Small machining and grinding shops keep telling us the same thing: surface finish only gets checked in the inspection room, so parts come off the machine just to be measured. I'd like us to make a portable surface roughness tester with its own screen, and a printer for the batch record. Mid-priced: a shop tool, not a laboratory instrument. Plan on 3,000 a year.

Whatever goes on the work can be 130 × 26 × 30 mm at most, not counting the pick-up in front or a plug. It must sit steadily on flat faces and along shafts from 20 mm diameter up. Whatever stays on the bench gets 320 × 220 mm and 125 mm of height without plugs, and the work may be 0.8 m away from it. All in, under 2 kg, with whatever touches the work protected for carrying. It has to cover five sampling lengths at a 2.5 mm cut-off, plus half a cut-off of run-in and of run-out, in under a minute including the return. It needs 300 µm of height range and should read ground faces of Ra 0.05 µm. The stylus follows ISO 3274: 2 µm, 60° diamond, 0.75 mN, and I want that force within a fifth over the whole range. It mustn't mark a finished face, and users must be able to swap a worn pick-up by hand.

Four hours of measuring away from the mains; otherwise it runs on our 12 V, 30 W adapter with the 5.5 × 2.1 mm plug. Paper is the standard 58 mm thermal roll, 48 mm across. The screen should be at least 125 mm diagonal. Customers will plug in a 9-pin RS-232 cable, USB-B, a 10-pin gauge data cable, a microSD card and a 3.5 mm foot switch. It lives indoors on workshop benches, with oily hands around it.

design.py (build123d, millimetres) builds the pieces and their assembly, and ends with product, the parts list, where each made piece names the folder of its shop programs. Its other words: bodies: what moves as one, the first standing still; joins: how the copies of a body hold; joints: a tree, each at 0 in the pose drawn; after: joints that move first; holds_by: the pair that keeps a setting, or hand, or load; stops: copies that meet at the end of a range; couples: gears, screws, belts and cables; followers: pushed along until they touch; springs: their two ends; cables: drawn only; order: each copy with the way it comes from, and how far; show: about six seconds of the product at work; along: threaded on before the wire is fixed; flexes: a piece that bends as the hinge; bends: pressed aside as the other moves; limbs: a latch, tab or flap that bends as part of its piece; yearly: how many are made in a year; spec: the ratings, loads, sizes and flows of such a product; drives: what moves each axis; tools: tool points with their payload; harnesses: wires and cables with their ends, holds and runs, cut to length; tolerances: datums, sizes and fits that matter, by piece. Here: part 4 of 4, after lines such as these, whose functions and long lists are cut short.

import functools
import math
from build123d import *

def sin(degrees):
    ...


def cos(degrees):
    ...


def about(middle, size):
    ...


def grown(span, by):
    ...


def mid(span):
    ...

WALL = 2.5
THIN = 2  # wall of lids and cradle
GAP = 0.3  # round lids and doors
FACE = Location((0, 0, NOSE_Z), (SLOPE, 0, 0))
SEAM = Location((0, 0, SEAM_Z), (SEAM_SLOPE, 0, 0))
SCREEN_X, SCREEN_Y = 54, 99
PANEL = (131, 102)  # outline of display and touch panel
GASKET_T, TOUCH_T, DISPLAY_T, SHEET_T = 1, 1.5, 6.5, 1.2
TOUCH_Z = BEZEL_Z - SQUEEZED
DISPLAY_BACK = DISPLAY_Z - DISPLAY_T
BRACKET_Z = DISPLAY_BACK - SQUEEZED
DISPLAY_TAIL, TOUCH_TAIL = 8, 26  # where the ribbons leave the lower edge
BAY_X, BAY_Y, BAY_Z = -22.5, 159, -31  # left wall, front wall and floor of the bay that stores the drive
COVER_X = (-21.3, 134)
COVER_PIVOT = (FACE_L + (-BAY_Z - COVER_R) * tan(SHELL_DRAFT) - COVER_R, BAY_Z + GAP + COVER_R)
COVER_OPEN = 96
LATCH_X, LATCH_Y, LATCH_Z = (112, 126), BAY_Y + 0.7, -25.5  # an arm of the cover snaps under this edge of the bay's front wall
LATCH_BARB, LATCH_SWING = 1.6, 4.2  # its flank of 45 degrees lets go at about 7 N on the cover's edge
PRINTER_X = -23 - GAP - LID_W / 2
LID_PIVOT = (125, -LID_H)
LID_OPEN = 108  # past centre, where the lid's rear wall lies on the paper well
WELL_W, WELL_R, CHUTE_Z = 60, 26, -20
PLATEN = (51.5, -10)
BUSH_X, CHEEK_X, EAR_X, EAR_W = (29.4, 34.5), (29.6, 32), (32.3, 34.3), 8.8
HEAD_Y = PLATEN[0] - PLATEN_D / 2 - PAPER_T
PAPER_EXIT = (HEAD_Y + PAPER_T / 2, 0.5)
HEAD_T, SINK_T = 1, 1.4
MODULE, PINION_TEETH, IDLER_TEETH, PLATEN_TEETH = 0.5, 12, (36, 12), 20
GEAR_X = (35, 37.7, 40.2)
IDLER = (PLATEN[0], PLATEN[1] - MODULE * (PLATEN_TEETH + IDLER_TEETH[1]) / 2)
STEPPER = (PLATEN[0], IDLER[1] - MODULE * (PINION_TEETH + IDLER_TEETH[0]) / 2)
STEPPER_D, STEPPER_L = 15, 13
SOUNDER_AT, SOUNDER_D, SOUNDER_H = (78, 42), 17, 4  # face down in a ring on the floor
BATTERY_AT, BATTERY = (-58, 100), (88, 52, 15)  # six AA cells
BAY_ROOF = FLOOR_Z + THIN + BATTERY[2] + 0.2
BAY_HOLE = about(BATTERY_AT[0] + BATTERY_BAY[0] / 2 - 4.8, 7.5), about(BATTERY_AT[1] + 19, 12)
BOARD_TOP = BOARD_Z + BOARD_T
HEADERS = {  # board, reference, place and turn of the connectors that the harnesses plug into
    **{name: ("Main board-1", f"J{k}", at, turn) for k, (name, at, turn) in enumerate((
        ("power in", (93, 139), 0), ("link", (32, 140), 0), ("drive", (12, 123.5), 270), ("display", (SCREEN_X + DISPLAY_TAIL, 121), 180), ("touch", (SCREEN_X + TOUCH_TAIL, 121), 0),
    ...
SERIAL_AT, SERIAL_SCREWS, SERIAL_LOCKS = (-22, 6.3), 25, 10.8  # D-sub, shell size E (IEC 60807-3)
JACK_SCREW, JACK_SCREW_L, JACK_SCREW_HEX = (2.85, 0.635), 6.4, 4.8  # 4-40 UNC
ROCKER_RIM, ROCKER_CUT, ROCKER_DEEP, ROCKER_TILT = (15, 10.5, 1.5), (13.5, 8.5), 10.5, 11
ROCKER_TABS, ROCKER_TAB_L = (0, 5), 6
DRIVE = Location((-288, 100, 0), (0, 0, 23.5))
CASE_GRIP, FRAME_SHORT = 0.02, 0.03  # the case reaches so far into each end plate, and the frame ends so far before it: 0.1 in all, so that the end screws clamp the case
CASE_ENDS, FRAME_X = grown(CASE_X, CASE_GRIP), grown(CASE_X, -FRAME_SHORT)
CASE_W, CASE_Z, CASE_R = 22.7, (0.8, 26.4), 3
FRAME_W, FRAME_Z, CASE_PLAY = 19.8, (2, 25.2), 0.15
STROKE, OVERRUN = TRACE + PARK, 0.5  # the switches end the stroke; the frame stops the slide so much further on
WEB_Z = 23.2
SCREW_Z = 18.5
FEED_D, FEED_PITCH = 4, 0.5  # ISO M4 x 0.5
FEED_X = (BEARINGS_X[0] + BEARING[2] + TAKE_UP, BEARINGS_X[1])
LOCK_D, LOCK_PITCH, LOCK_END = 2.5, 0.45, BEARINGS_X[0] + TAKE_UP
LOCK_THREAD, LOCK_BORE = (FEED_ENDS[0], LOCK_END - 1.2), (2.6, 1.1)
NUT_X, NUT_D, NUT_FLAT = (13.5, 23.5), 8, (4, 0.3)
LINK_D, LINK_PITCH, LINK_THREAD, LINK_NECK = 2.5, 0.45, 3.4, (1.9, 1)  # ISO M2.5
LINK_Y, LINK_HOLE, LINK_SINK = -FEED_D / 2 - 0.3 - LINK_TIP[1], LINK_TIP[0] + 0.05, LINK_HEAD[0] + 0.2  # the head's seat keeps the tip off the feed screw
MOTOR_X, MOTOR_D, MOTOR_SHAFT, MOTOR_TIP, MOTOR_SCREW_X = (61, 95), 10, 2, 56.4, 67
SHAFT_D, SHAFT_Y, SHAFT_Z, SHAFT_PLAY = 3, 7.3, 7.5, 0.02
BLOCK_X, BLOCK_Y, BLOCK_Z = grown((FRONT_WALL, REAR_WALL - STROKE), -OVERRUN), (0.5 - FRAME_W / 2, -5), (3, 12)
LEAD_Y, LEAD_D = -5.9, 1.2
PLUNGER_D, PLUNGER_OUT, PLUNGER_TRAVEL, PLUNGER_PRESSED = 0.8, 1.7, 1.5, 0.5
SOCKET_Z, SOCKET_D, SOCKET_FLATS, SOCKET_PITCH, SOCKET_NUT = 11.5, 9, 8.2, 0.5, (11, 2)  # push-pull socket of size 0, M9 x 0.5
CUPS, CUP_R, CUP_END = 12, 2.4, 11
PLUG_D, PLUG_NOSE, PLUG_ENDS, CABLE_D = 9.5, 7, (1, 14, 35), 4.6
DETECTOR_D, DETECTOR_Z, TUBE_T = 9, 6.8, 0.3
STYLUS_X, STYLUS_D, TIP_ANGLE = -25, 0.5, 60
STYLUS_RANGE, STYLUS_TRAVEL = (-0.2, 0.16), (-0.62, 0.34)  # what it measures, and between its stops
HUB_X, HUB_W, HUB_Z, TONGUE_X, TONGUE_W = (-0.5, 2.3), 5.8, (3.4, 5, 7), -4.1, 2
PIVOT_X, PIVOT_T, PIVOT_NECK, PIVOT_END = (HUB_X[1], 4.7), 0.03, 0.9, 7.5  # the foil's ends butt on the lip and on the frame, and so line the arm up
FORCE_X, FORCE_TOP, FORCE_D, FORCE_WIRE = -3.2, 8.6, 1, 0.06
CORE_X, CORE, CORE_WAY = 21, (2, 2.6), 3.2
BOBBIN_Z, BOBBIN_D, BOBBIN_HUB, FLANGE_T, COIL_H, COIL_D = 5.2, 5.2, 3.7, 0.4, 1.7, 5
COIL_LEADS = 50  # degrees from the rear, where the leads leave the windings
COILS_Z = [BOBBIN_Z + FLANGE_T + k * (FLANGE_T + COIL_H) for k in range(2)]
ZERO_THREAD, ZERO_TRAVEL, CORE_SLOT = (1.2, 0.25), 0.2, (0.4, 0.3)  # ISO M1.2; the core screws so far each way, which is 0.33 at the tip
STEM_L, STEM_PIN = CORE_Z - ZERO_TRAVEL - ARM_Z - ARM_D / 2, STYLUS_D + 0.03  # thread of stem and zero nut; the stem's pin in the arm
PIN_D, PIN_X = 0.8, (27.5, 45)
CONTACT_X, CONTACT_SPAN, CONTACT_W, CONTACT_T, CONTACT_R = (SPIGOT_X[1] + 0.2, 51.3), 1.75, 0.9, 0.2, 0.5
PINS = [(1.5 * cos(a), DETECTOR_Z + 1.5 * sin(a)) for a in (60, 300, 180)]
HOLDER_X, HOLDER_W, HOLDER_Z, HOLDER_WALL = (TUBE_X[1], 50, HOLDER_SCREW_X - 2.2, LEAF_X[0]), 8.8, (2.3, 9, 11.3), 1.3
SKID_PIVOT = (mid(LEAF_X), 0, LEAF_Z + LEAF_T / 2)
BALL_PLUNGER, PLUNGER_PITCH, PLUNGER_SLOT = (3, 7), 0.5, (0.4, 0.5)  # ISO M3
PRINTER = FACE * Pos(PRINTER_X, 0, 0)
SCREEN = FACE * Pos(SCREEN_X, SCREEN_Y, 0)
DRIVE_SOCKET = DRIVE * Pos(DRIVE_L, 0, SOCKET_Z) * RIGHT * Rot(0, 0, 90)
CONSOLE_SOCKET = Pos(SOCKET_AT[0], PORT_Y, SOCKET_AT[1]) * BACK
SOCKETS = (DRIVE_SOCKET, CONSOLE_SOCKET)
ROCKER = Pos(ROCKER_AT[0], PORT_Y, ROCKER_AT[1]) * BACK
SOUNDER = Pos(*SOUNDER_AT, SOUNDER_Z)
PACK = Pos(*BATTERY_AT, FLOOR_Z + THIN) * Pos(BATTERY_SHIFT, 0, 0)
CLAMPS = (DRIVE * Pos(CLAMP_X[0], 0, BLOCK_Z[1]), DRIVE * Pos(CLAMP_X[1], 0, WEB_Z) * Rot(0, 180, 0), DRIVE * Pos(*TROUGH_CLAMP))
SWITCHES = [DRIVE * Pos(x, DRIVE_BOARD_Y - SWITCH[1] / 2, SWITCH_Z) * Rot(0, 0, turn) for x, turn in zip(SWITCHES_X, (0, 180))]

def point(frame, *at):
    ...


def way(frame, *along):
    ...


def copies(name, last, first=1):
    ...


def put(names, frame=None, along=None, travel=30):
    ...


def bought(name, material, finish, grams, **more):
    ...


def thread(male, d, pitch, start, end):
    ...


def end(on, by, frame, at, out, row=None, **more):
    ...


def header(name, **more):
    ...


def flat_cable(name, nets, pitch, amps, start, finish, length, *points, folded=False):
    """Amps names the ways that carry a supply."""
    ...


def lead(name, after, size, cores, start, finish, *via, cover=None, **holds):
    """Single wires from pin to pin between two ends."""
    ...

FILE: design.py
def round_bracket(x):
    """A ribbon's way from the screen's lower edge round the bracket's lip and up its back, clear of the plugs below."""
    return [point(SCREEN, x, y - PANEL[1] / 2, BRACKET_Z + z) for y, z in RIBBON_WAY]


def cups(socket):
    return {str(k + 1): point(socket, CUP_R * cos(360 * k / CUPS), CUP_R * sin(360 * k / CUPS), -CUP_END) for k in range(CUPS)}


def pin_ends(x):
    return {str(k): point(DRIVE, x, *at) for k, at in enumerate(PINS, 1)}


def coil_leads(name, coil, pin, length):
    """A coil lies between one of the carrier's pins and pin 3, the middle of the half bridge."""
    leaves = DRIVE * Pos(CORE_X + COIL_D / 2 * cos(COIL_LEADS), COIL_D / 2 * sin(COIL_LEADS), COILS_Z[coil - 1] + COIL_H / 2) * Rot(0, 0, COIL_LEADS - 80)
    return {"name": name, "after": "@detector plug",
            "ends": {"coil": end(f"Pickup coil-{coil}", "lead", leaves, (0, 0, 0), X, Y, pitch=0.6),
                     "plug": end(f"Plug pin-{pin}", "solder", DRIVE, (PIN_X[0], 0, DETECTOR_Z), NX, pins=pin_ends(PIN_X[0]))},
            "runs": [["coil", length, "plug"]],
            "wires": [[DETECTOR_CORES[to - 1][0], f"coil.{k}", f"plug.{to}", f"AWG38 flex {DETECTOR_CORES[to - 1][1]}", 0.01] for k, to in enumerate((3, pin), 1)]}


BENCH = Location()
X, NX, Y, NY, Z, NZ = (1, 0, 0), (-1, 0, 0), (0, 1, 0), (0, -1, 0), (0, 0, 1), (0, 0, -1)
IVORY, MAROON, BRIGHT = "#eeece4 plastic", "#4c242e plastic", "stainless steel"
MECHANISM = "thermal printer mechanism for 58 mm paper, 384 dots, 7.2 V 15 W, with stepper motor and 5:1 gearbox"
PLATEN_UNIT = "printer platen roller 8 x 54 with gear and bushes"
PAPER = "thermal paper roll 58 x 48"
MOTOR = "coreless planetary gear motor 10 mm with encoder, 6 V 0.4 W, 64:1, 140 rpm, 0.015 N m"
FEED_BEARING = "flanged ball bearing F683ZZ, 3 x 7 x 3"
DETECTOR_SWITCH = "detector switch 4 x 3.5 x 2.4, surface mount, 5 V 10 mA"
PLUNGER = "ball plunger M3 x 7, slot, stainless, with locking patch, 3 to 4.5 N"
ROCKER_SWITCH = "rectangular rocker switch 15 x 10.5, cut-out 13.5 x 8.5, 1-pole, 3 A"
SOCKET, PLUG = "push-pull panel socket, 12 pins, M9 x 0.5", "push-pull cable plug, 12 pins, with bend relief"
CABLE_L = 1000
CABLE_WAY = [(-135, 205), (-130, 300), (-100, 400), (-30, 480), (60, 500), (120, 445), (100, 370), (20, 335), (-60, 300)]
DETECTOR_CORES = [("EXC_A", "brown", 0.01), ("EXC_B", "grey", 0.01), ("TAP", "white", 0.01)]
CABLE_CORES = [  # six twisted pairs, each in a foil of its own; foils and braid end on the plugs' shells
    ("MOTOR_A", "red", 0.15), ("MOTOR_B", "blue", 0.15), ("GND", "black", 0.02), ("ENCODER", "yellow", 0.01), ("ENCODER_VCC", "orange", 0.02), ("LIMIT_FRONT", "green", 0.01),
    ("LIMIT_REAR", "violet", 0.01), ("PICKUP_VCC", "pink", 0.01), *DETECTOR_CORES[:2], ("SIGNAL", "white", 0.01), ("PICKUP_GND", "white-black", 0.01)]
MOTOR_CORES = [*CABLE_CORES[:3], ("PULSES", "yellow", 0.01), CABLE_CORES[4]]
BATTERY_PLUG = (mid(BAY_HOLE[0]), BATTERY_AT[1] + 4, BAY_ROOF - BATTERY[2] / 2)  # beside the pack, where the door gives on to it
RIBBON_WAY = ((-8, 1), (-8, -10), (62, -10))
BACKLIGHT_TAPE = (58, -15)
HEAD_FOLDS = [(PRINTER_X, 59), (PRINTER_X, 42), (HEADERS["head"][2][0], 42)]
BATTERY_LEADS = [("VBAT", "red", 3), ("NTC", "white", 0.01), ("GND", "black", 3)]
SWITCH_LEADS = [("PACK_GATE", "red", 0.01), ("PACK_ON", "orange", 0.01)]
POWER_LEADS = 2 * [("VSYS", "orange", 1.6)] + 2 * [("GND", "black", 1.6)]
BACKLIGHT_LEADS = [("+5V", "red", 0.35), ("BACKLIGHT", "white", 0.35)]
SOUNDER_LEADS = [("SOUNDER_VCC", "red", 0.01), ("SOUNDER", "black", 0.01)]
STEPPER_LEADS = [("FEED_A1", "black", 0.3), ("FEED_A2", "brown", 0.3), ("FEED_B1", "orange", 0.3), ("FEED_B2", "yellow", 0.3)]
LINK_WAYS = ["CHARGE_PAUSE", "CHARGING", "SPC_DATA", "SPC_CLOCK", "SPC_READY", "SPC_REQUEST", "CTS", "RTS", "TXD", "RXD", "+3V3", "SD_CS", "SD_MOSI", "GND", "SD_SCK", "GND", "SD_MISO",
             "SD_DETECT", "VBUS_SENSE", "GND", "USB_DM", "USB_DP", "GND", "FOOT"]
DISPLAY_WAYS = ["GND", "DOT_CLOCK", "HSYNC", "VSYNC", *[net for colour in ("RED", "GREEN", "BLUE") for net in ("GND", *[f"{colour}{bit}" for bit in range(6)])],
                "GND", "DATA_ENABLE", "+3V3", "+3V3", "GND", "+3V3", "GND", "GND"]  # ways 30 to 32 set the scan
HEAD_WAYS = ["PAPER_LED", "PAPER", "GND", "HEAD_NTC", "GND", "STROBE1", "STROBE1", "STROBE2", "STROBE2", "STROBE3", "STROBE3", "+3V3", "+3V3", "HEAD_LATCH", "GND", "HEAD_CLOCK", "HEAD_DATA",
             *7 * ["GND"], *6 * ["VHEAD"]]
TOUCH_WAYS = ["TOUCH_LEFT", "TOUCH_BOTTOM", "TOUCH_RIGHT", "TOUCH_TOP"]
KEY_WAYS = ["GND", "KEY_PRINT", "KEY_FEED", "KEY_DATA", "KEY_POWER", "KEY_PAGE", "KEY_START", "GND"]
STYLUS_LEVER = mid(PIVOT_X) - STYLUS_X

STYLUS_SWING, STYLUS_STOPS = ([round(math.degrees(z / STYLUS_LEVER), 2) for z in span] for span in (STYLUS_RANGE, STYLUS_TRAVEL))
TRAVERSE_STOPS, SKID_STOP = list(grown((0, STROKE), OVERRUN)), 1.66

MADE = {
    "Base": ("ABS", MAROON),
    "Upper shell": ("ABS", IVORY),
    "Rear cover": ("ABS", IVORY),
    "Battery door": ("ABS", MAROON),
    "Printer lid": ("ABS", IVORY),
    "Lid window": ("PC", "#241f24 plastic"),
    "Paper cradle": ("ABS", "dark grey plastic"),
    "Tear bar": ("stainless steel 304", BRIGHT),
    "Screen gasket": ("foam", "black rubber"),
    "Display pad": ("foam", "black rubber"),
    "Display bracket": ("galvanised steel DX51D", "zinc steel"),
    "Port plate": ("galvanised steel DX51D", "zinc steel"),
    "Shield plate": ("galvanised steel DX51D", "zinc steel"),
    "Key sheet": ("PET", "#dcd8d0 plastic", {"flexible": True}),
    "Key spacer": ("PET", "white plastic"),
    "Key board": ("FR4", "green plastic"),
    "Main board": ("FR4", "green plastic"),
    "Port board": ("FR4", "green plastic"),
    "Drive board": ("FR4", "green plastic"),
    "Drive case": ("aluminium 6063-T6", "#4a2234 anodised"),
    "Drive frame": ("aluminium A380", "aluminium"),
    "Front plate": ("brass C360", "nickel"),
    "Rear plate": ("brass C360", "nickel"),
    "Main shaft": ("stainless steel 440C", BRIGHT),
    "Secondary shaft": ("stainless steel 440C", BRIGHT),
    "Slide block": ("phosphor bronze", "bronze", {"threads": [thread(False, LINK_D, LINK_PITCH, *[(mid(NUT_X), y, SCREW_Z) for y in (LINK_Y, BLOCK_Y[1])])]}),
    "Support plate": ("stainless steel 304", BRIGHT),
    "Lift plate": ("stainless steel 304", BRIGHT),
    "Spring plate": ("stainless spring steel 301", BRIGHT),
    "Skid spring": ("stainless spring steel 301", BRIGHT, {"flexible": True}),
    "Pad spring": ("stainless spring steel 301", BRIGHT, {"flexible": True}),
    "Guide pad": ("PTFE slideway liner", "white plastic"),
    "Lead clamp": ("acetal (POM)", "black plastic"),
    "Feed screw": ("stainless steel 303", BRIGHT, {"threads": [thread(True, FEED_D, FEED_PITCH, (FEED_X[0], 0, 0), (FEED_X[1], 0, 0)),
                                                               thread(True, LOCK_D, LOCK_PITCH, *[(x, 0, 0) for x in LOCK_THREAD])]}),
    "Feed nut": ("brass C360", "brass", {"threads": [thread(False, FEED_D, FEED_PITCH, (NUT_X[0], 0, 0), (NUT_X[1], 0, 0))]}),
    "Link rod": ("stainless steel 303", BRIGHT, {"threads": [thread(True, LINK_D, LINK_PITCH, (0, 0, LINK_NECK[1]), (0, 0, LINK_THREAD))]}),
    "Bearing nut": ("brass C360", "brass", {"threads": [thread(False, LOCK_D, LOCK_PITCH, *[(x, 0, 0) for x in LOCK_THREAD])]}),
    "Coupling": ("aluminium 7075-T6", "aluminium"),
    "Detector holder": ("PBT-GF30", "black plastic"),
    "Socket contact": ("phosphor bronze", "gold", {"flexible": True}),
    "Detector frame": ("stainless steel 303", BRIGHT),
    "Detector cover": ("stainless steel 304", BRIGHT),
    "Detector nose": ("stainless steel 316", BRIGHT),
    "Skid": ("crystal sapphire", "#d8d4d4 plastic"),
    "Detector plug": ("PBT-GF30", "black plastic"),
    "Plug pin": ("brass C360", "gold"),
    "Coil bobbin": ("PEEK", "#b8a58a plastic"),
    "Pickup coil": ("copper winding", "copper"),
    "Stylus arm": ("stainless steel 304", BRIGHT),
    "Arm hub": ("aluminium 7075-T6", "aluminium"),
    "Core stem": ("stainless steel 303", BRIGHT, {"threads": [thread(True, *ZERO_THREAD, (0, 0, 0), (0, 0, STEM_L))]}),
    "Zero nut": ("brass C360", "brass", {"threads": [thread(False, *ZERO_THREAD, (0, 0, 0), (0, 0, STEM_L))]}),
    "Pivot clamp": ("stainless spring steel 301", BRIGHT),
    "Ferrite core": ("ceramic ferrite MnZn", "dark grey plastic"),
    "Pivot spring": ("beryllium copper", "copper", {"flexible": True}),
    "Force spring": ("stainless steel 304", BRIGHT),
}

BOUGHT = {
    **{name: {"bought": size} for name, size in {
        "Case screw": "TAPPING 2.9x13", "Bracket screw": "TAPPING 2.9x9.5", "Cradle screw": "TAPPING 2.9x8", "Board screw": "TAPPING 2.9x9.5", "Printer screw": "TAPPING 2.2x6.5",
        "Door screw": "ISO7045 M3x6", "Door insert": "INSERT M3x4", "Foot": "FOOT 12x3.5", "Port screw": "TAPPING 2.9x8",
        "Set screw": "ISO4026 M2x3", "Coupling screw": "ISO4026 M1.6x2", "Force screw": "ISO4026 M2x2",
        "Support screw": "ISO7045 M1.6x4", "Clamp screw": "ISO7045 M1.6x4", "Lift screw": "ISO7045 M1.6x4", "Trough screw": "ISO7045 M1.6x6",
        "Pad screw": "ISO7045 M1.6x3", "Holder screw": "ISO7045 M1.6x5", "Drive board screw": "ISO7045 M1.6x3",
        "Switch pin": "ISO2338 1x10", "Web nut": "ISO4032 M1.6",
    }.items()},
    "Bearing inner ring": bought(FEED_BEARING, "bearing steel 100Cr6", "steel", 0.15),
    "Bearing outer ring": bought(FEED_BEARING, "bearing steel 100Cr6", "steel", 0.38),
    "Cover pin": bought("grooved pin 3 x 8, round head, steel, ISO 8746", "mild steel", "zinc steel", 0.6),
    "End screw": {"bought": "ISO10642 M2x8", "finish": BRIGHT},
    "Nose screw": bought("spectacle screw M1.6 x 4, head 2.5, slotted, stainless", "stainless steel 304", BRIGHT, 0.08, threads=[thread(True, 1.6, 0.35, (0, 0, 0), (0, 0, -4))]),
    "Web screw": bought("spectacle screw M1.6 x 5, head 2.5, slotted, stainless", "stainless steel 304", BRIGHT, 0.093, threads=[thread(True, 1.6, 0.35, (0, 0, 0), (0, 0, -5))]),
    "Pivot screw": bought("spectacle screw M1.2 x 2.5, head 1.8, slotted, stainless", "stainless steel 304", BRIGHT, 0.03, threads=[thread(True, 1.2, 0.25, (0, 0, 0), (0, 0, -2.5))]),
    "Display": bought("colour TFT display 5.7 inch with LED backlight, 5 V 2 W", "glass", "#8fb4cc plastic", 165),
    "Touch panel": bought("resistive touch panel 5.7 inch, 4 wires", "glass", "clear", 48),
    "Key dome": bought("snap dome 8.4 mm, 2.5 N", "stainless spring steel 301", BRIGHT, 0.035, flexible=True),
    "Printer chassis": bought(MECHANISM, "PC", "black plastic", 10),
    "Platen catch": bought(MECHANISM, "stainless spring steel 301", BRIGHT, 0.7, flexible=True),
    "Print head": bought(MECHANISM, "aluminium", "aluminium", 7),
    "Head spring": bought(MECHANISM, "spring steel", "steel", 0.1),
    "Printer motor": bought(MECHANISM, "steel", "zinc steel", 12),
    "Printer pinion": bought(MECHANISM, "brass", "brass", 0.8),
    "Printer idler": bought(MECHANISM, "acetal (POM)", "white plastic", 0.9),
    "Platen shaft": bought(PLATEN_UNIT, "steel", "steel", 6.5),
    "Platen gear": bought(PLATEN_UNIT, "acetal (POM)", "white plastic", 0.2),
    "Platen roller": bought(PLATEN_UNIT, "silicone", "black rubber", 2.4),
    "Platen bush": bought(PLATEN_UNIT, "acetal (POM)", "black plastic", 0.1),
    "Paper roll": bought(PAPER, "paper", "white plastic", 85, prop=True),
    "Paper strip": bought(PAPER, "paper", "white plastic", 0.2, prop=True, flexible=True),
    "Printout": bought(PAPER, "paper", "white plastic", 0.4, prop=True, flexible=True),
    "Battery pack": bought("NiMH battery pack 7.2 V 2.5 Ah, six cells, with thermistor and resettable fuse", "steel", "green plastic", 185),
    "Serial socket": bought("D-sub plug, 9 pins, angled for boards, with 4-40 nuts and board locks", "pbt", "nickel", 7,
                            threads=[thread(False, *JACK_SCREW, (x, 0, 0), (x, -5.5, 0)) for x in about(0, SERIAL_SCREWS)]),
    "Jack screw": bought("D-sub jack screw 4-40 UNC x 6.4", "brass", "nickel", 0.9, threads=[thread(True, *JACK_SCREW, (0, 0, 0), (0, 0, -JACK_SCREW_L))]),
    "Gauge socket": bought("shrouded header 2 x 5, 2.54 mm, angled", "pbt", "black plastic", 1.8),
    "Foot jack": bought("jack socket 3.5 mm for boards", "pbt", "black plastic", 0.5),
    "Sounder": bought("piezo buzzer 17 x 4 with leads, 4 kHz, 25 V", "pbt", "black plastic", 1),
    "Power switch": bought(ROCKER_SWITCH, "pa66", "black plastic", 1.4),
    "Power rocker": bought(ROCKER_SWITCH, "pa66", "black plastic", 0.5),
    "Cable socket": bought(SOCKET, "brass", "nickel", 2.8, threads=[thread(True, SOCKET_D, SOCKET_PITCH, (0, 0, 0), (0, 0, -7))]),
    "Socket nut": bought("slotted ring nut M9 x 0.5", "brass", "nickel", 0.5, threads=[thread(False, SOCKET_D, SOCKET_PITCH, (0, 0, 0), (0, 0, SOCKET_NUT[1]))]),
    "Cable plug": bought(PLUG, "brass", "nickel", 7),
    "Plug boot": bought(PLUG, "TPU", "black rubber", 1.2),
    "Gear motor": bought(MOTOR, "steel", "nickel", 15),
    "Gear motor shaft": bought(MOTOR, "steel", "steel", 0.2),
    "Limit switch": bought(DETECTOR_SWITCH, "pbt", "black plastic", 0.05),
    "Limit plunger": bought(DETECTOR_SWITCH, "pbt", "white plastic", 0.003),
    "Ball plunger": bought(PLUNGER, "stainless steel 303", BRIGHT, 0.29, threads=[thread(True, BALL_PLUNGER[0], PLUNGER_PITCH, (0, 0, 0), (0, 0, BALL_PLUNGER[1]))]),
    "Plunger ball": bought(PLUNGER, "stainless steel 420", BRIGHT, 0.014),
    "Stylus": bought("diamond stylus, 60 degrees, 2 um tip, on a 0.5 mm shank", "stainless steel 304", BRIGHT, 0.006),
}

STYLUS_ARM = ["Stylus arm-1", "Stylus-1", "Arm hub-1", "Core stem-1", "Zero nut-1", "Ferrite core-1", "Pivot clamp-1", *copies("Pivot screw", 2)]
PORT_SOCKETS = ["Serial socket-1", "Gauge socket-1", "Foot jack-1"]
PRINTER_UNIT = ["Printer chassis-1", "Platen catch-1", "Print head-1", *copies("Head spring", 2), "Printer motor-1", "Printer pinion-1", "Printer idler-1"]

ORDER = [
    {"group": "core", "steps": [put("Zero nut-1"), put("Ferrite core-1", DRIVE, Z)]},
    # The arm is bonded in a jig that grips the hub and sets tip and stem from the hub's lip and seat; the pivot spring is clamped on there.
    {"group": "stylus arm", "steps": [
        put("Stylus arm-1"), put("Arm hub-1", DRIVE, X, 40), put("Stylus-1", DRIVE, NZ), put("Core stem-1", DRIVE, Z), put("@core", DRIVE, Z),
        put("Pivot spring-1", DRIVE, Z), put("Pivot clamp-1", DRIVE, Z), put(copies("Pivot screw", 2), DRIVE, Z)]},
    {"group": "coils", "steps": [put("Coil bobbin-1"), {"put": copies("Pickup coil", 2), "in_place": "wound"}]},
    {"group": "detector plug", "steps": [put("Detector plug-1"), put(copies("Plug pin", 3), DRIVE, X)]},
    # Before the cover goes on, the tip force is set; then skid and stylus stand on an optical flat, and the core is turned through the bobbin's bore until the bridge reads zero.
    {"group": "detector", "steps": [
        put("Detector frame-1"), put("@coils", DRIVE, Z), put("@detector plug", DRIVE, X), put("@stylus arm", DRIVE, NZ),
        put("Pivot clamp-2", DRIVE, Y), put(copies("Pivot screw", 4, 3), DRIVE, NZ), put("Force spring-1", DRIVE, Z), put("Force screw-1", DRIVE, Z),
        put("Detector nose-1", DRIVE, NX), put(copies("Nose screw", 2), DRIVE, NX), put("Skid-1", DRIVE, NZ), put("Detector cover-1", DRIVE, X, 60)]},
    # The plunger is set on a gauge spigot; its slot stays in reach with the case off. The skid spring is held against the holder's step while its screws are tightened.
    {"group": "holder", "steps": [
        put("Detector holder-1"), put(copies("Socket contact", 3), DRIVE, NX), put(["Ball plunger-1", "Plunger ball-1"], DRIVE, Y),
        put("Skid spring-1", DRIVE, Z), put("Spring plate-1", DRIVE, Z), put(copies("Holder screw", 2), DRIVE, Z)]},
    {"group": "pad", "steps": [put("Pad spring-1"), put("Guide pad-1", DRIVE, NZ)]},
    {"group": "support", "steps": [put("Support plate-1"), put("Guide pad-2", DRIVE, Z)]},
    # The support screws are tightened in a jig that holds the block on a mandrel through its bores and the holder on a gauge spigot, with the spring's tail against the block's flank.
    {"group": "slide", "steps": [
        put("Slide block-1"), put("Switch pin-1", DRIVE, Z), put("@holder", DRIVE, NZ), put("@support", DRIVE, NZ), put(copies("Support screw", 2), DRIVE, NZ),
        put("@pad", DRIVE, Z), put(copies("Pad screw", 2), DRIVE, Z), put(["Lead clamp-1", "Lead clamp-3"], DRIVE, Z), put(["Clamp screw-1", "Trough screw-1"], DRIVE, Z)]},
    {"group": "switch board", "steps": [put("Drive board-1"), *[put([f"Limit switch-{k}", f"Limit plunger-{k}"], DRIVE, NY) for k in (1, 2)]]},
    {"group": "rear end", "steps": [put("Rear plate-1"), put("Cable socket-1", DRIVE, X), put("Socket nut-1", DRIVE, NX)]},
    # Both shafts go in wet with instrument oil (ISO VG 32), and the feed nut is filled with light grease. A gauge detector must clear the frame's arch over the whole stroke before the case goes on.
    # The detector is plugged in last; its spigot presses the plunger's ball back by 0.2.
    {"group": "drive unit", "steps": [
        put("Drive frame-1"), put("@slide", DRIVE, NZ), put(["Main shaft-1", "Secondary shaft-1"], DRIVE, X, 120), put(copies("Set screw", 2), DRIVE, NZ),
        put("Feed nut-1") | {"path": [way(DRIVE, 14, 0, 0), way(DRIVE, 0, -30, 0)]}, put("Link rod-1", DRIVE, NY),
        put(["Bearing inner ring-2", "Bearing outer ring-2"], DRIVE, X, 80), put("Feed screw-1", DRIVE, NX, 60),
        put(["Bearing inner ring-1", "Bearing outer ring-1"], DRIVE, NX), put("Bearing nut-1", DRIVE, NX),
        put("Coupling-1", DRIVE, X, 80), put(["Gear motor-1", "Gear motor shaft-1"], DRIVE, X, 80), put("Set screw-3", DRIVE, Y), put(copies("Coupling screw", 2), DRIVE, NY),
        put("Lift plate-1", DRIVE, NZ), *[put(screw, DRIVE, NZ) for screw in copies("Lift screw", 2)], put("@switch board", DRIVE, Z), put(copies("Drive board screw", 2), DRIVE, NY),
        put("Lead clamp-2", DRIVE, NY), put("Web screw-1", DRIVE, Z), put("Web nut-1") | {"path": [way(DRIVE, 0, 0, -2.5), way(DRIVE, 0, -30, 0)]},
        put("@rear end", DRIVE, X), put(copies("End screw", 4, 3), DRIVE, X), put("Drive case-1", DRIVE, NX, 120),
        put("Front plate-1", DRIVE, NX), put(copies("End screw", 2), DRIVE, NX), put("@detector", DRIVE, NX, 60)]},
    {"group": "lid", "steps": [
        put("Printer lid-1"), put("Lid window-1", FACE, Z), put(["Platen shaft-1", "Platen gear-1", "Platen roller-1", *copies("Platen bush", 2)], FACE, NZ)]},
    {"group": "printer", "steps": [
        put("Paper cradle-1"), put(PRINTER_UNIT, FACE, Z, 50), put("Tear bar-1", FACE, Z), put(copies("Printer screw", 2), FACE, Z),
        put("Paper roll-1", FACE, Z, 60), put("@lid", FACE, Z, 50)]},
    {"group": "bracket", "steps": [put("Display bracket-1"), put(copies("Display pad", 2), FACE, Z)]},
    {"group": "top", "steps": [
        put("Upper shell-1"), put("Rear cover-1") | {"path": [way(FACE, THIN + GAP, 0, 0), way(FACE, 0, THIN, 0), way(FACE, 0, 0, 40)]}, put("Cover pin-1", FACE, X),
        put("Key board-1", FACE, Z), put("Key spacer-1", FACE, Z), put(copies("Key dome", 6), FACE, Z), put("Key sheet-1", FACE, Z),
        *[put(name, FACE, NZ, 60) for name in ("Screen gasket-1", "Touch panel-1", "Display-1", "@bracket", copies("Bracket screw", 4))],
        put("@printer", FACE, NZ, 80), put(copies("Cradle screw", 4), FACE, NZ, 60)]},
    {"group": "port board", "steps": [put("Port board-1"), put(PORT_SOCKETS, BENCH, Z)]},
    {"group": "ports", "steps": [
        put("Port plate-1"), put("Cable socket-2", BENCH, Y), put("Socket nut-2", BENCH, NY), put(["Power switch-1", "Power rocker-1"], BENCH, Y),
        put("@port board", BENCH, NY, 40), put(copies("Jack screw", 2), BENCH, Y)]},
    put("Base-1"), put(copies("Door insert", 2), BENCH, NZ), put(copies("Foot", 4), BENCH, NZ), put("Sounder-1", BENCH, Z, 80),
    put("@ports") | {"path": [[0, 0, 1], [0, -8, 0], [0, 0, 80]]}, *[put(name, BENCH, Z, 80) for name in ("Shield plate-1", "Main board-1", copies("Board screw", 8))],
    put(copies("Port screw", 2), BENCH, Y), put("Battery pack-1", BENCH, NZ), put("Battery door-1", BENCH, NZ), put(copies("Door screw", 2), BENCH, NZ),
    put("@top", SEAM, Z, 100), put(copies("Case screw", 4), FACE, NZ, 90),
    {"put": ["Paper strip-1", "Printout-1"], "in_place": "threaded"},  # the roll's end is drawn out over the head, and the lid is shut on it
    put("@drive unit", BENCH, Z, 120), *[put([f"Cable plug-{k}", f"Plug boot-{k}"], place, Z, 12) for k, place in enumerate(SOCKETS, 1)],
]

product = {
    "name": "Portable surface roughness tester",
    "yearly": 3000,
    "pieces": {
        **{name: {"folder": name.lower().replace(" ", "_"), "material": material, "finish": finish, **dict(*more)} for name, (material, finish, *more) in MADE.items()},
        **BOUGHT,
    },
    "bodies": {
        "housings": ["Base-1"],
        "slide": ["Slide block-1", "Skid spring-1", "Support plate-1", *copies("Support screw", 2), "Pad spring-1", *copies("Guide pad", 2), *copies("Pad screw", 2),
                  "Lead clamp-1", "Clamp screw-1", "Switch pin-1", "Link rod-1", "Feed nut-1"],
        "feed screw": ["Feed screw-1", *copies("Bearing inner ring", 2), "Bearing nut-1", "Coupling-1", *copies("Coupling screw", 2), "Gear motor shaft-1"],
        "detector": ["Detector holder-1", "Ball plunger-1", "Plunger ball-1", "Spring plate-1", *copies("Holder screw", 2), *copies("Socket contact", 3), "Detector frame-1", "Detector cover-1",
                     "Detector nose-1", *copies("Nose screw", 2), "Skid-1", "Detector plug-1", *copies("Plug pin", 3), "Coil bobbin-1", *copies("Pickup coil", 2),
                     "Pivot spring-1", "Pivot clamp-2", *copies("Pivot screw", 4, 3), "Force spring-1", "Force screw-1", "Lead clamp-3", "Trough screw-1"],
        "stylus arm": STYLUS_ARM,
        "front plunger": ["Limit plunger-1"],
        "rear plunger": ["Limit plunger-2"],
        "printer lid": ["Printer lid-1", "Lid window-1", *copies("Platen bush", 2)],
        "platen": ["Platen shaft-1", "Platen gear-1", "Platen roller-1"],
        "printout": ["Printout-1"],
        "idler": ["Printer idler-1"],
        "pinion": ["Printer pinion-1"],
        "rear cover": ["Rear cover-1"],
        "rocker": ["Power rocker-1"],
    },
    "joins": [
        *[[foot, "Base-1", "glue"] for foot in copies("Foot", 4)],
        *[[insert, "Base-1", "press"] for insert in copies("Door insert", 2)],  # knurled, and set hot
        ["Cover pin-1", "Upper shell-1", "press"],
        ["Screen gasket-1", "Upper shell-1", "glue"], *[[foam, "Display bracket-1", "glue"] for foam in copies("Display pad", 2)],
        ["Key board-1", "Upper shell-1", "glue"], ["Key spacer-1", "Key board-1", "glue"], ["Key sheet-1", "Key spacer-1", "glue"],
        ["Lid window-1", "Printer lid-1", "glue"], ["Sounder-1", "Base-1", "glue"],
        *[[bush, "Printer lid-1", "snap"] for bush in copies("Platen bush", 2)],
        ["Paper roll-1", "Paper cradle-1", "rests"],
        ["Power switch-1", "Port plate-1", "snap"], *[[socket, "Port board-1", "solder"] for socket in PORT_SOCKETS],
        *[[f"Cable plug-{k}", f"Cable socket-{k}", "press"] for k in (1, 2)],  # held by the plug's own push-pull latch
        # The outer rings are pushed in to their flanges. The rear inner ring is bonded against its shoulder, the front one where the bearing nut has set it.
        *[[ring, "Drive frame-1", "press"] for ring in copies("Bearing outer ring", 2)],
        *[[ring, "Feed screw-1", "glue"] for ring in copies("Bearing inner ring", 2)],
        # Every screw inside the drive unit is locked with adhesive; only the three settings are listed
        ["Bearing nut-1", "Feed screw-1", "glue"], ["Force screw-1", "Detector frame-1", "glue"], ["Zero nut-1", "Core stem-1", "glue"],
        *[[switch, "Drive board-1", "solder"] for switch in copies("Limit switch", 2)],
        ["Switch pin-1", "Slide block-1", "glue"], ["Guide pad-1", "Pad spring-1", "glue"], ["Guide pad-2", "Support plate-1", "glue"],
        *[[contact, "Detector holder-1", "press"] for contact in copies("Socket contact", 3)],
        *[[pin, "Detector plug-1", "glue"] for pin in copies("Plug pin", 3)],
        *[[f"Plug pin-{k}", f"Socket contact-{k}", "clamp"] for k in (1, 2, 3)],  # the leaves pinch the pins and the ball plunger latches the spigot; the detector pulls out by hand
        ["Detector plug-1", "Detector cover-1", "glue"], *[[piece, "Detector frame-1", "glue"] for piece in ("Detector plug-1", "Detector cover-1", "Coil bobbin-1")],
        *[[coil, "Coil bobbin-1", "glue"] for coil in copies("Pickup coil", 2)],
        ["Skid-1", "Detector nose-1", "glue"], ["Ferrite core-1", "Zero nut-1", "glue"],
        *[[piece, "Stylus arm-1", "glue"] for piece in ("Stylus-1", "Arm hub-1", "Core stem-1")],
    ],
    "joints": [
        {"name": "traverse", "type": "slide", "on": "housings", "moves": "slide", "at": point(DRIVE, mid(BLOCK_X), -SHAFT_Y, SHAFT_Z), "axis": way(DRIVE, *X), "range": TRAVERSE_STOPS},
        {"name": "feed screw", "type": "hinge", "on": "housings", "moves": "feed screw", "at": point(DRIVE, mid(FEED_X), 0, SCREW_Z), "axis": way(DRIVE, *NX)},
        # the work carries the skid at 0; off the work it sinks 0.3 degrees more, until the detector lies on the front plate
        {"name": "skid lift", "type": "hinge", "on": "slide", "moves": "detector", "at": point(DRIVE, *SKID_PIVOT), "axis": way(DRIVE, *Y), "range": [0, SKID_STOP], "flexes": "Skid spring-1"},
        {"name": "stylus", "type": "hinge", "on": "detector", "moves": "stylus arm", "at": point(DRIVE, mid(PIVOT_X), 0, HUB_Z[2] + PIVOT_T / 2), "axis": way(DRIVE, *Y),
         "range": STYLUS_STOPS, "flexes": "Pivot spring-1", "holds_by": "load"},
        {"name": "front limit", "type": "slide", "on": "housings", "moves": "front plunger", "at": point(SWITCHES[0], 0, 0, 0), "axis": way(SWITCHES[0], *NX),
         "range": [-PLUNGER_PRESSED, round(PLUNGER_TRAVEL - PLUNGER_PRESSED, 2)]},
        {"name": "rear limit", "type": "slide", "on": "housings", "moves": "rear plunger", "at": point(SWITCHES[1], 0, 0, 0), "axis": way(SWITCHES[1], *NX), "range": [0, PLUNGER_TRAVEL]},
        {"name": "printer lid", "type": "hinge", "on": "housings", "moves": "printer lid", "at": point(PRINTER, 0, *LID_PIVOT), "axis": list(NX), "range": [0, LID_OPEN],
         "after": {"printout": 55}, "holds_by": ["Platen catch-1", "Platen bush-1"]},
        {"name": "printout", "type": "hinge", "on": "housings", "moves": "printout", "at": point(PRINTER, 0, *PAPER_EXIT), "axis": list(X), "range": [0, 55], "flexes": "Printout-1"},
        {"name": "paper feed", "type": "hinge", "on": "printer lid", "moves": "platen", "at": point(PRINTER, 0, *PLATEN), "axis": list(NX)},
        {"name": "printer idler", "type": "hinge", "on": "housings", "moves": "idler", "at": point(PRINTER, GEAR_X[1], *IDLER), "axis": list(NX)},
        {"name": "printer rotor", "type": "hinge", "on": "housings", "moves": "pinion", "at": point(PRINTER, CHEEK_X[1], *STEPPER), "axis": list(NX)},
        {"name": "rear cover", "type": "hinge", "on": "housings", "moves": "rear cover", "at": point(FACE, mid(COVER_X), *COVER_PIVOT), "axis": list(NX), "range": [0, COVER_OPEN],
         "after": {"cover latch": LATCH_SWING}, "holds_by": ["Rear cover-1", "Upper shell-1"]},
        {"name": "power", "type": "hinge", "on": "housings", "moves": "rocker", "at": point(ROCKER, 0, 0, ROCKER_RIM[2] / 2), "axis": way(ROCKER, *Y), "range": [0, 2 * ROCKER_TILT],
         "holds_by": ["Power switch-1", "Power rocker-1"]},
    ],
    "limbs": [{"name": "cover latch", "of": "Rear cover-1", "box": [[LATCH_X[0] - 1, BAY_Y - THIN, BAY_Z], [LATCH_X[1] + 1, LATCH_Y + 2 * THIN, -THIN - 0.5]],
               "at": point(FACE, mid(LATCH_X), LATCH_Y + THIN / 2, -THIN), "axis": list(X), "range": [0, LATCH_SWING]}],
    "stops": [
        *[{"joint": "traverse", "at": end, "between": ["Slide block-1", "Drive frame-1"]} for end in TRAVERSE_STOPS],
        {"joint": "skid lift", "at": SKID_STOP, "between": ["Detector cover-1", "Front plate-1"]},
        *[{"joint": "stylus", "at": end, "between": ["Stylus arm-1", piece]} for end, piece in zip(STYLUS_STOPS, ("Detector frame-1", "Detector nose-1"))],
        *[{"joint": "printer lid", "at": end, "between": ["Printer lid-1", "Paper cradle-1"]} for end in (0, LID_OPEN)],
        *[{"joint": "rear cover", "at": end, "between": ["Rear cover-1", "Upper shell-1"]} for end in (0, COVER_OPEN)],
    ],
    "couples": [
        {"follows": "feed screw", "drive": "traverse", "ratio": 360 / FEED_PITCH, "between": ["Feed screw-1", "Feed nut-1"]},
        {"follows": "printer idler", "drive": "printer rotor", "ratio": -PINION_TEETH / IDLER_TEETH[0], "between": ["Printer idler-1", "Printer pinion-1"]},
        {"follows": "paper feed", "drive": "printer idler", "ratio": -IDLER_TEETH[1] / PLATEN_TEETH, "between": ["Platen gear-1", "Printer idler-1"]},
    ],
    "followers": [
        {"joint": "skid lift", "between": ["Detector holder-1", "Lift plate-1"], "toward": -1},
        {"joint": "front limit", "between": ["Limit plunger-1", "Switch pin-1"], "toward": -1},
        {"joint": "rear limit", "between": ["Limit plunger-2", "Switch pin-1"], "toward": -1},
    ],
    "springs": [{"copy": "Force spring-1", "from": ["stylus arm", point(DRIVE, FORCE_X, 0, HUB_Z[1])], "to": ["detector", point(DRIVE, FORCE_X, 0, FORCE_TOP)]}],
    "bends": [["Paper strip-1", "Platen roller-1"], *[["Platen catch-1", bush] for bush in copies("Platen bush", 2)]],
    "drives": [
        # the bridge trips at 0.075 A; behind its chokes that holds the motor to a mean of 0.07 A and so to its 0.015 N m, which on a lead of 0.5 at an efficiency of 0.2 gives 37 N
        {"joint": "traverse", "by": ["Gear motor-1", "Gear motor shaft-1"], "rated": 20, "peak": 37, "speed": 1, "brake": False},
        {"joint": "printer rotor", "by": ["Printer motor-1", "Printer pinion-1"], "rated": 0.003, "peak": 0.004, "speed": 3600, "brake": False},
    ],
    "tools": [{"on": "Detector holder-1", "at": point(DRIVE, HOLDER_X[0], 0, DETECTOR_Z), "payload_kg": 0.02}],
    # Supplies: adapter 12 V 2.5 A at the port board's jack, through its fuse and a diode to the charger and a 7.7 V converter; NiMH pack 7.2 V 3 A (Pack lead, Battery lead).
    # Either feeds VSYS by a diode, the pack through a transistor that the rocker works (Switch lead) and that opens only while the converter is up. VSYS, 7.2 V and 3.1 A on a black line, goes by the Power lead
    # to the main board, whose 5 V and 3.3 V the POWER key switches on, and the controller or a flat pack off.
    # Gear motor 6 V, 0.15 A at stall: H-bridge with a current limit and a filter; its encoder (3.3 V behind a 0.1 A resettable fuse) and both limit switches: 3.3 V inputs;
    # by Socket lead, Drive cable, Drive leads and Motor leads.
    # Pickup coils: a half bridge on the carrier oscillator, by the same way and the Detector lead; its signal is amplified on the drive board,
    # on the quiet 3.3 V behind 100 ohms and with a return of its own.
    # Paper feed stepper 0.3 A: dual bridge, by the Printer motor lead. Backlight 5 V: Backlight lead. Sounder (VSYS behind 470 ohms, switched to ground): Sounder lead.
    # Print head (VSYS, switched), port board, display, touch panel and keys: flat cables to the main board.
    "harnesses": [
        {"name": "Drive cable",
         "ends": {name: end(f"Cable socket-{k}", f"push-pull {CUPS}", place, (0, 0, PLUG_ENDS[2]), Z, drawn=f"Plug boot-{k}")
                  for k, (name, place) in enumerate(zip(("drive", "console"), SOCKETS), 1)},
         "runs": [["drive", CABLE_L - 2 * PLUG_ENDS[2], *[[x, y, CABLE_D / 2] for x, y in CABLE_WAY], "console"]],
         "cables": [{"kind": "6x2x0.05 screened cable, twisted pairs in foil", "d": CABLE_D, "from": "drive", "to": "console",
                     "cores": [[net, str(pin), str(pin), colour, amps] for pin, (net, colour, amps) in enumerate(CABLE_CORES, 1)]}]},
        coil_leads("Lower coil leads", 1, 2, 5), coil_leads("Upper coil leads", 2, 1, 5),
        {"name": "Detector lead", "after": "Clamp screw-1",
         "ends": {"holder": end("Socket contact-1", "solder", DRIVE, (CONTACT_X[1], 0, DETECTOR_Z), X, pins=pin_ends(CONTACT_X[1])),
                  "board": {"board": "Drive board-1", "ref": "J2", "out": way(DRIVE, *NX), "after": "Drive board screw-1"}},
         "holds": {name: {"by": f"Lead clamp-{k}", "at": point(place, 0, LEAD_Y, 0.5), "along": way(place, *along), "after": closed}
                   for k, (name, place, along, closed) in enumerate(zip(("slide", "web", "trough"), CLAMPS, (NX, NX, X), ("Clamp screw-1", "Web nut-1", "Trough screw-1")), 1)},
         "runs": [["holder", 6, "trough", 26, point(DRIVE, 60.5, LEAD_Y / 2, 12), "slide", 33, point(DRIVE, 39, LEAD_Y, 17.5), "web", 11, "board"]],
         "wires": [[net, f"holder.{k}", f"board.{k}", f"AWG38 flex {colour}", amps] for k, (net, colour, amps) in enumerate(DETECTOR_CORES, 1)]},
        # The socket's cups are soldered on the bench, one wire each; these wires and the motor's are soldered to the drive board from outside.
        lead("Drive leads", "Socket nut-1", "AWG32 PTFE", CABLE_CORES, end("Cable socket-1", "solder", DRIVE_SOCKET, (0, 0, -CUP_END), NZ, pins=cups(DRIVE_SOCKET)),
             {"board": "Drive board-1", "ref": "J1", "out": way(DRIVE, *Y), "after": "End screw-3"}, 24, point(DRIVE, 98, 3, 22)),
        lead("Motor leads", "Drive board screw-1", "AWG32 PTFE", MOTOR_CORES, end("Gear motor-1", "lead", DRIVE, (MOTOR_X[1], -1, SCREW_Z), X, Z, pitch=0.8),
             {"board": "Drive board-1", "ref": "J3", "out": way(DRIVE, *Y)}, 11),
        lead("Battery lead", "Board screw-1", "AWG22", BATTERY_LEADS, end("Base-1", "JST SM 3", BENCH, BATTERY_PLUG, Y, Z, mates="Pack lead.board"), header("battery"), 85,
             [*map(mid, BAY_HOLE), BAY_ROOF + 2 * WALL]),
        lead("Pack lead", "Battery pack-1", "AWG22", BATTERY_LEADS, end("Battery pack-1", "lead", PACK, (BATTERY[0] / 2, -15, BATTERY[2] / 2), X, Z, pitch=2),
             end("Base-1", "JST SM 3", BENCH, BATTERY_PLUG, NY, Z, mates="Battery lead.unit"), 11),
        lead("Switch lead", "Jack screw-1", "AWG22", SWITCH_LEADS,
             end("Power switch-1", "solder", ROCKER, (mid(ROCKER_TABS), 0, -ROCKER_DEEP - ROCKER_TAB_L), NZ, X, pitch=ROCKER_TABS[1]), header("rocker"), 40),
        lead("Power lead", "Board screw-1", "AWG22", POWER_LEADS, header("power out"), header("power in"), 40),
        lead("Socket lead", "Board screw-1", "AWG30", CABLE_CORES, end("Cable socket-2", "solder", CONSOLE_SOCKET, (0, 0, -CUP_END), NZ, pins=cups(CONSOLE_SOCKET)), header("drive"),
             80, "roof", 70, cover="sleeve", roof={"by": "tape", "on": "Base-1", "at": [BATTERY_AT[0] + 10, BATTERY_AT[1] + 24, BAY_ROOF + WALL + 1.8], "along": list(X)}),
        lead("Printer motor lead", "Board screw-1", "AWG28", STEPPER_LEADS,
             end("Printer motor-1", "lead", PRINTER, (CHEEK_X[1] - STEPPER_L / 2, STEPPER[0] - STEPPER_D / 2, STEPPER[1]), NY, X, pitch=1.5), header("printer motor"), 130, [-20, 38, 30],
             [50, 57, 26], cover="twisted"),
        lead("Backlight lead", "Board screw-1", "AWG26", BACKLIGHT_LEADS, end("Display-1", "lead", SCREEN, (30, PANEL[1] / 2 - 0.9, DISPLAY_BACK), NZ, X, pitch=1.5), header("backlight"), 90,
             point(SCREEN, 34, PANEL[1] / 2 - 4, BRACKET_Z - 12), "bracket", 105, [114, 66, 40], [114, 92, 32], cover="sleeve",
             bracket={"by": "tape", "on": "Display bracket-1", "at": point(SCREEN, *BACKLIGHT_TAPE, BRACKET_Z - SHEET_T - 1.4), "along": way(SCREEN, *NY)}),
        lead("Sounder lead", "Board screw-1", "AWG28", SOUNDER_LEADS, end("Sounder-1", "lead", SOUNDER, (-SOUNDER_D / 4, 0, SOUNDER_H), Z, X, pitch=2), header("sounder"), 45, cover="twisted"),
        flat_cable("Board link", LINK_WAYS, 1, {}, header("port link"), header("link"), 30),
        flat_cable("Display ribbon", DISPLAY_WAYS, 0.5, {"+3V3": 0.08, "GND": 0.02}, end("Display-1", "FFC 33", SCREEN, (DISPLAY_TAIL, -PANEL[1] / 2, DISPLAY_BACK + 1.2), NY, NX),
                   header("display"), 128, *round_bracket(DISPLAY_TAIL), folded=True),
        flat_cable("Touch ribbon", TOUCH_WAYS, 1, {}, end("Touch panel-1", "FFC 4", SCREEN, (TOUCH_TAIL, -PANEL[1] / 2, TOUCH_Z - 0.5), NY, X), header("touch"), 140,
                   *round_bracket(TOUCH_TAIL), [SCREEN_X + TOUCH_TAIL, 108, BOARD_TOP + 2], folded=True),
        flat_cable("Key ribbon", KEY_WAYS, 1, {}, {"board": "Key board-1", "ref": "J1"}, header("keys"), 105),
        flat_cable("Head ribbon", HEAD_WAYS, 0.5, {"VHEAD": 0.35, "GND": 0.2, "+3V3": 0.03}, end("Print head-1", "FFC 30", PRINTER, (0, HEAD_Y - HEAD_T / 2, CHUTE_Z), NZ, X), header("head"), 158,
                   *[[x, y, BOARD_TOP + 1] for x, y in HEAD_FOLDS], folded=True),
    ],

    # Case and frame are faced to length closely enough that the case keeps its grip.
    "tolerances": {name: {"datums": [[rear, SHAFT_Y, z]], "features": [{"at": [front, SHAFT_Y, z], "place": CASE_GRIP}]}
                   for name, (front, rear), z in (("Drive case", CASE_ENDS, mid((FRAME_Z[1], CASE_Z[1]))), ("Drive frame", FRAME_X, WEB_Z))},
    "order": ORDER,
    "show": [
        {"move": {"traverse": 4, "stylus": STYLUS_SWING[1]}, "seconds": 0.6, "steady": True},
        {"move": {"traverse": 8, "stylus": 0}, "seconds": 0.6, "steady": True},
        {"move": {"traverse": 12, "stylus": STYLUS_SWING[1]}, "seconds": 0.6, "steady": True},
        {"move": {"traverse": STROKE, "stylus": 0}, "seconds": 0.8, "steady": True},
        {"move": {"traverse": 0, "printer rotor": 3600}, "seconds": 1.6, "steady": True},
        {"move": {"cover latch": LATCH_SWING}, "seconds": 0.2},
        {"move": {"printout": 55, "rear cover": COVER_OPEN}, "seconds": 0.6},
        {"move": {"printer lid": LID_OPEN}, "seconds": 0.8},
        {"move": {"printer lid": 0}, "seconds": 0.6},
        {"move": {"printout": 0, "rear cover": 0}, "seconds": 0.5},
        {"move": {"cover latch": 0}, "seconds": 0.2},
    ],
    "spec": {
        "grams": 1700,  # with battery, paper, cable and drive unit
        "size": [None, None, 109],
        "volts": 12,
        "watts": 30,
        "work": [{"drive": "traverse", "by": "motor", "out": "traverse", "travel": STROKE, "newtons": 1, "rated": 20}],
        "loads": [{"on": "Skid-1", "newtons": 0.4, "way": list(Z)}, {"on": "Touch panel-1", "newtons": 10, "way": way(FACE, *NZ)}],
        "mates": [["Detector holder-1", "detector socket 6"], ["Paper cradle-1", "paper roll 58"], *[["Port plate-1", port] for port in ("D-sub 9", "USB-B", "DC jack 5.5 x 2.1")]],
    },
}
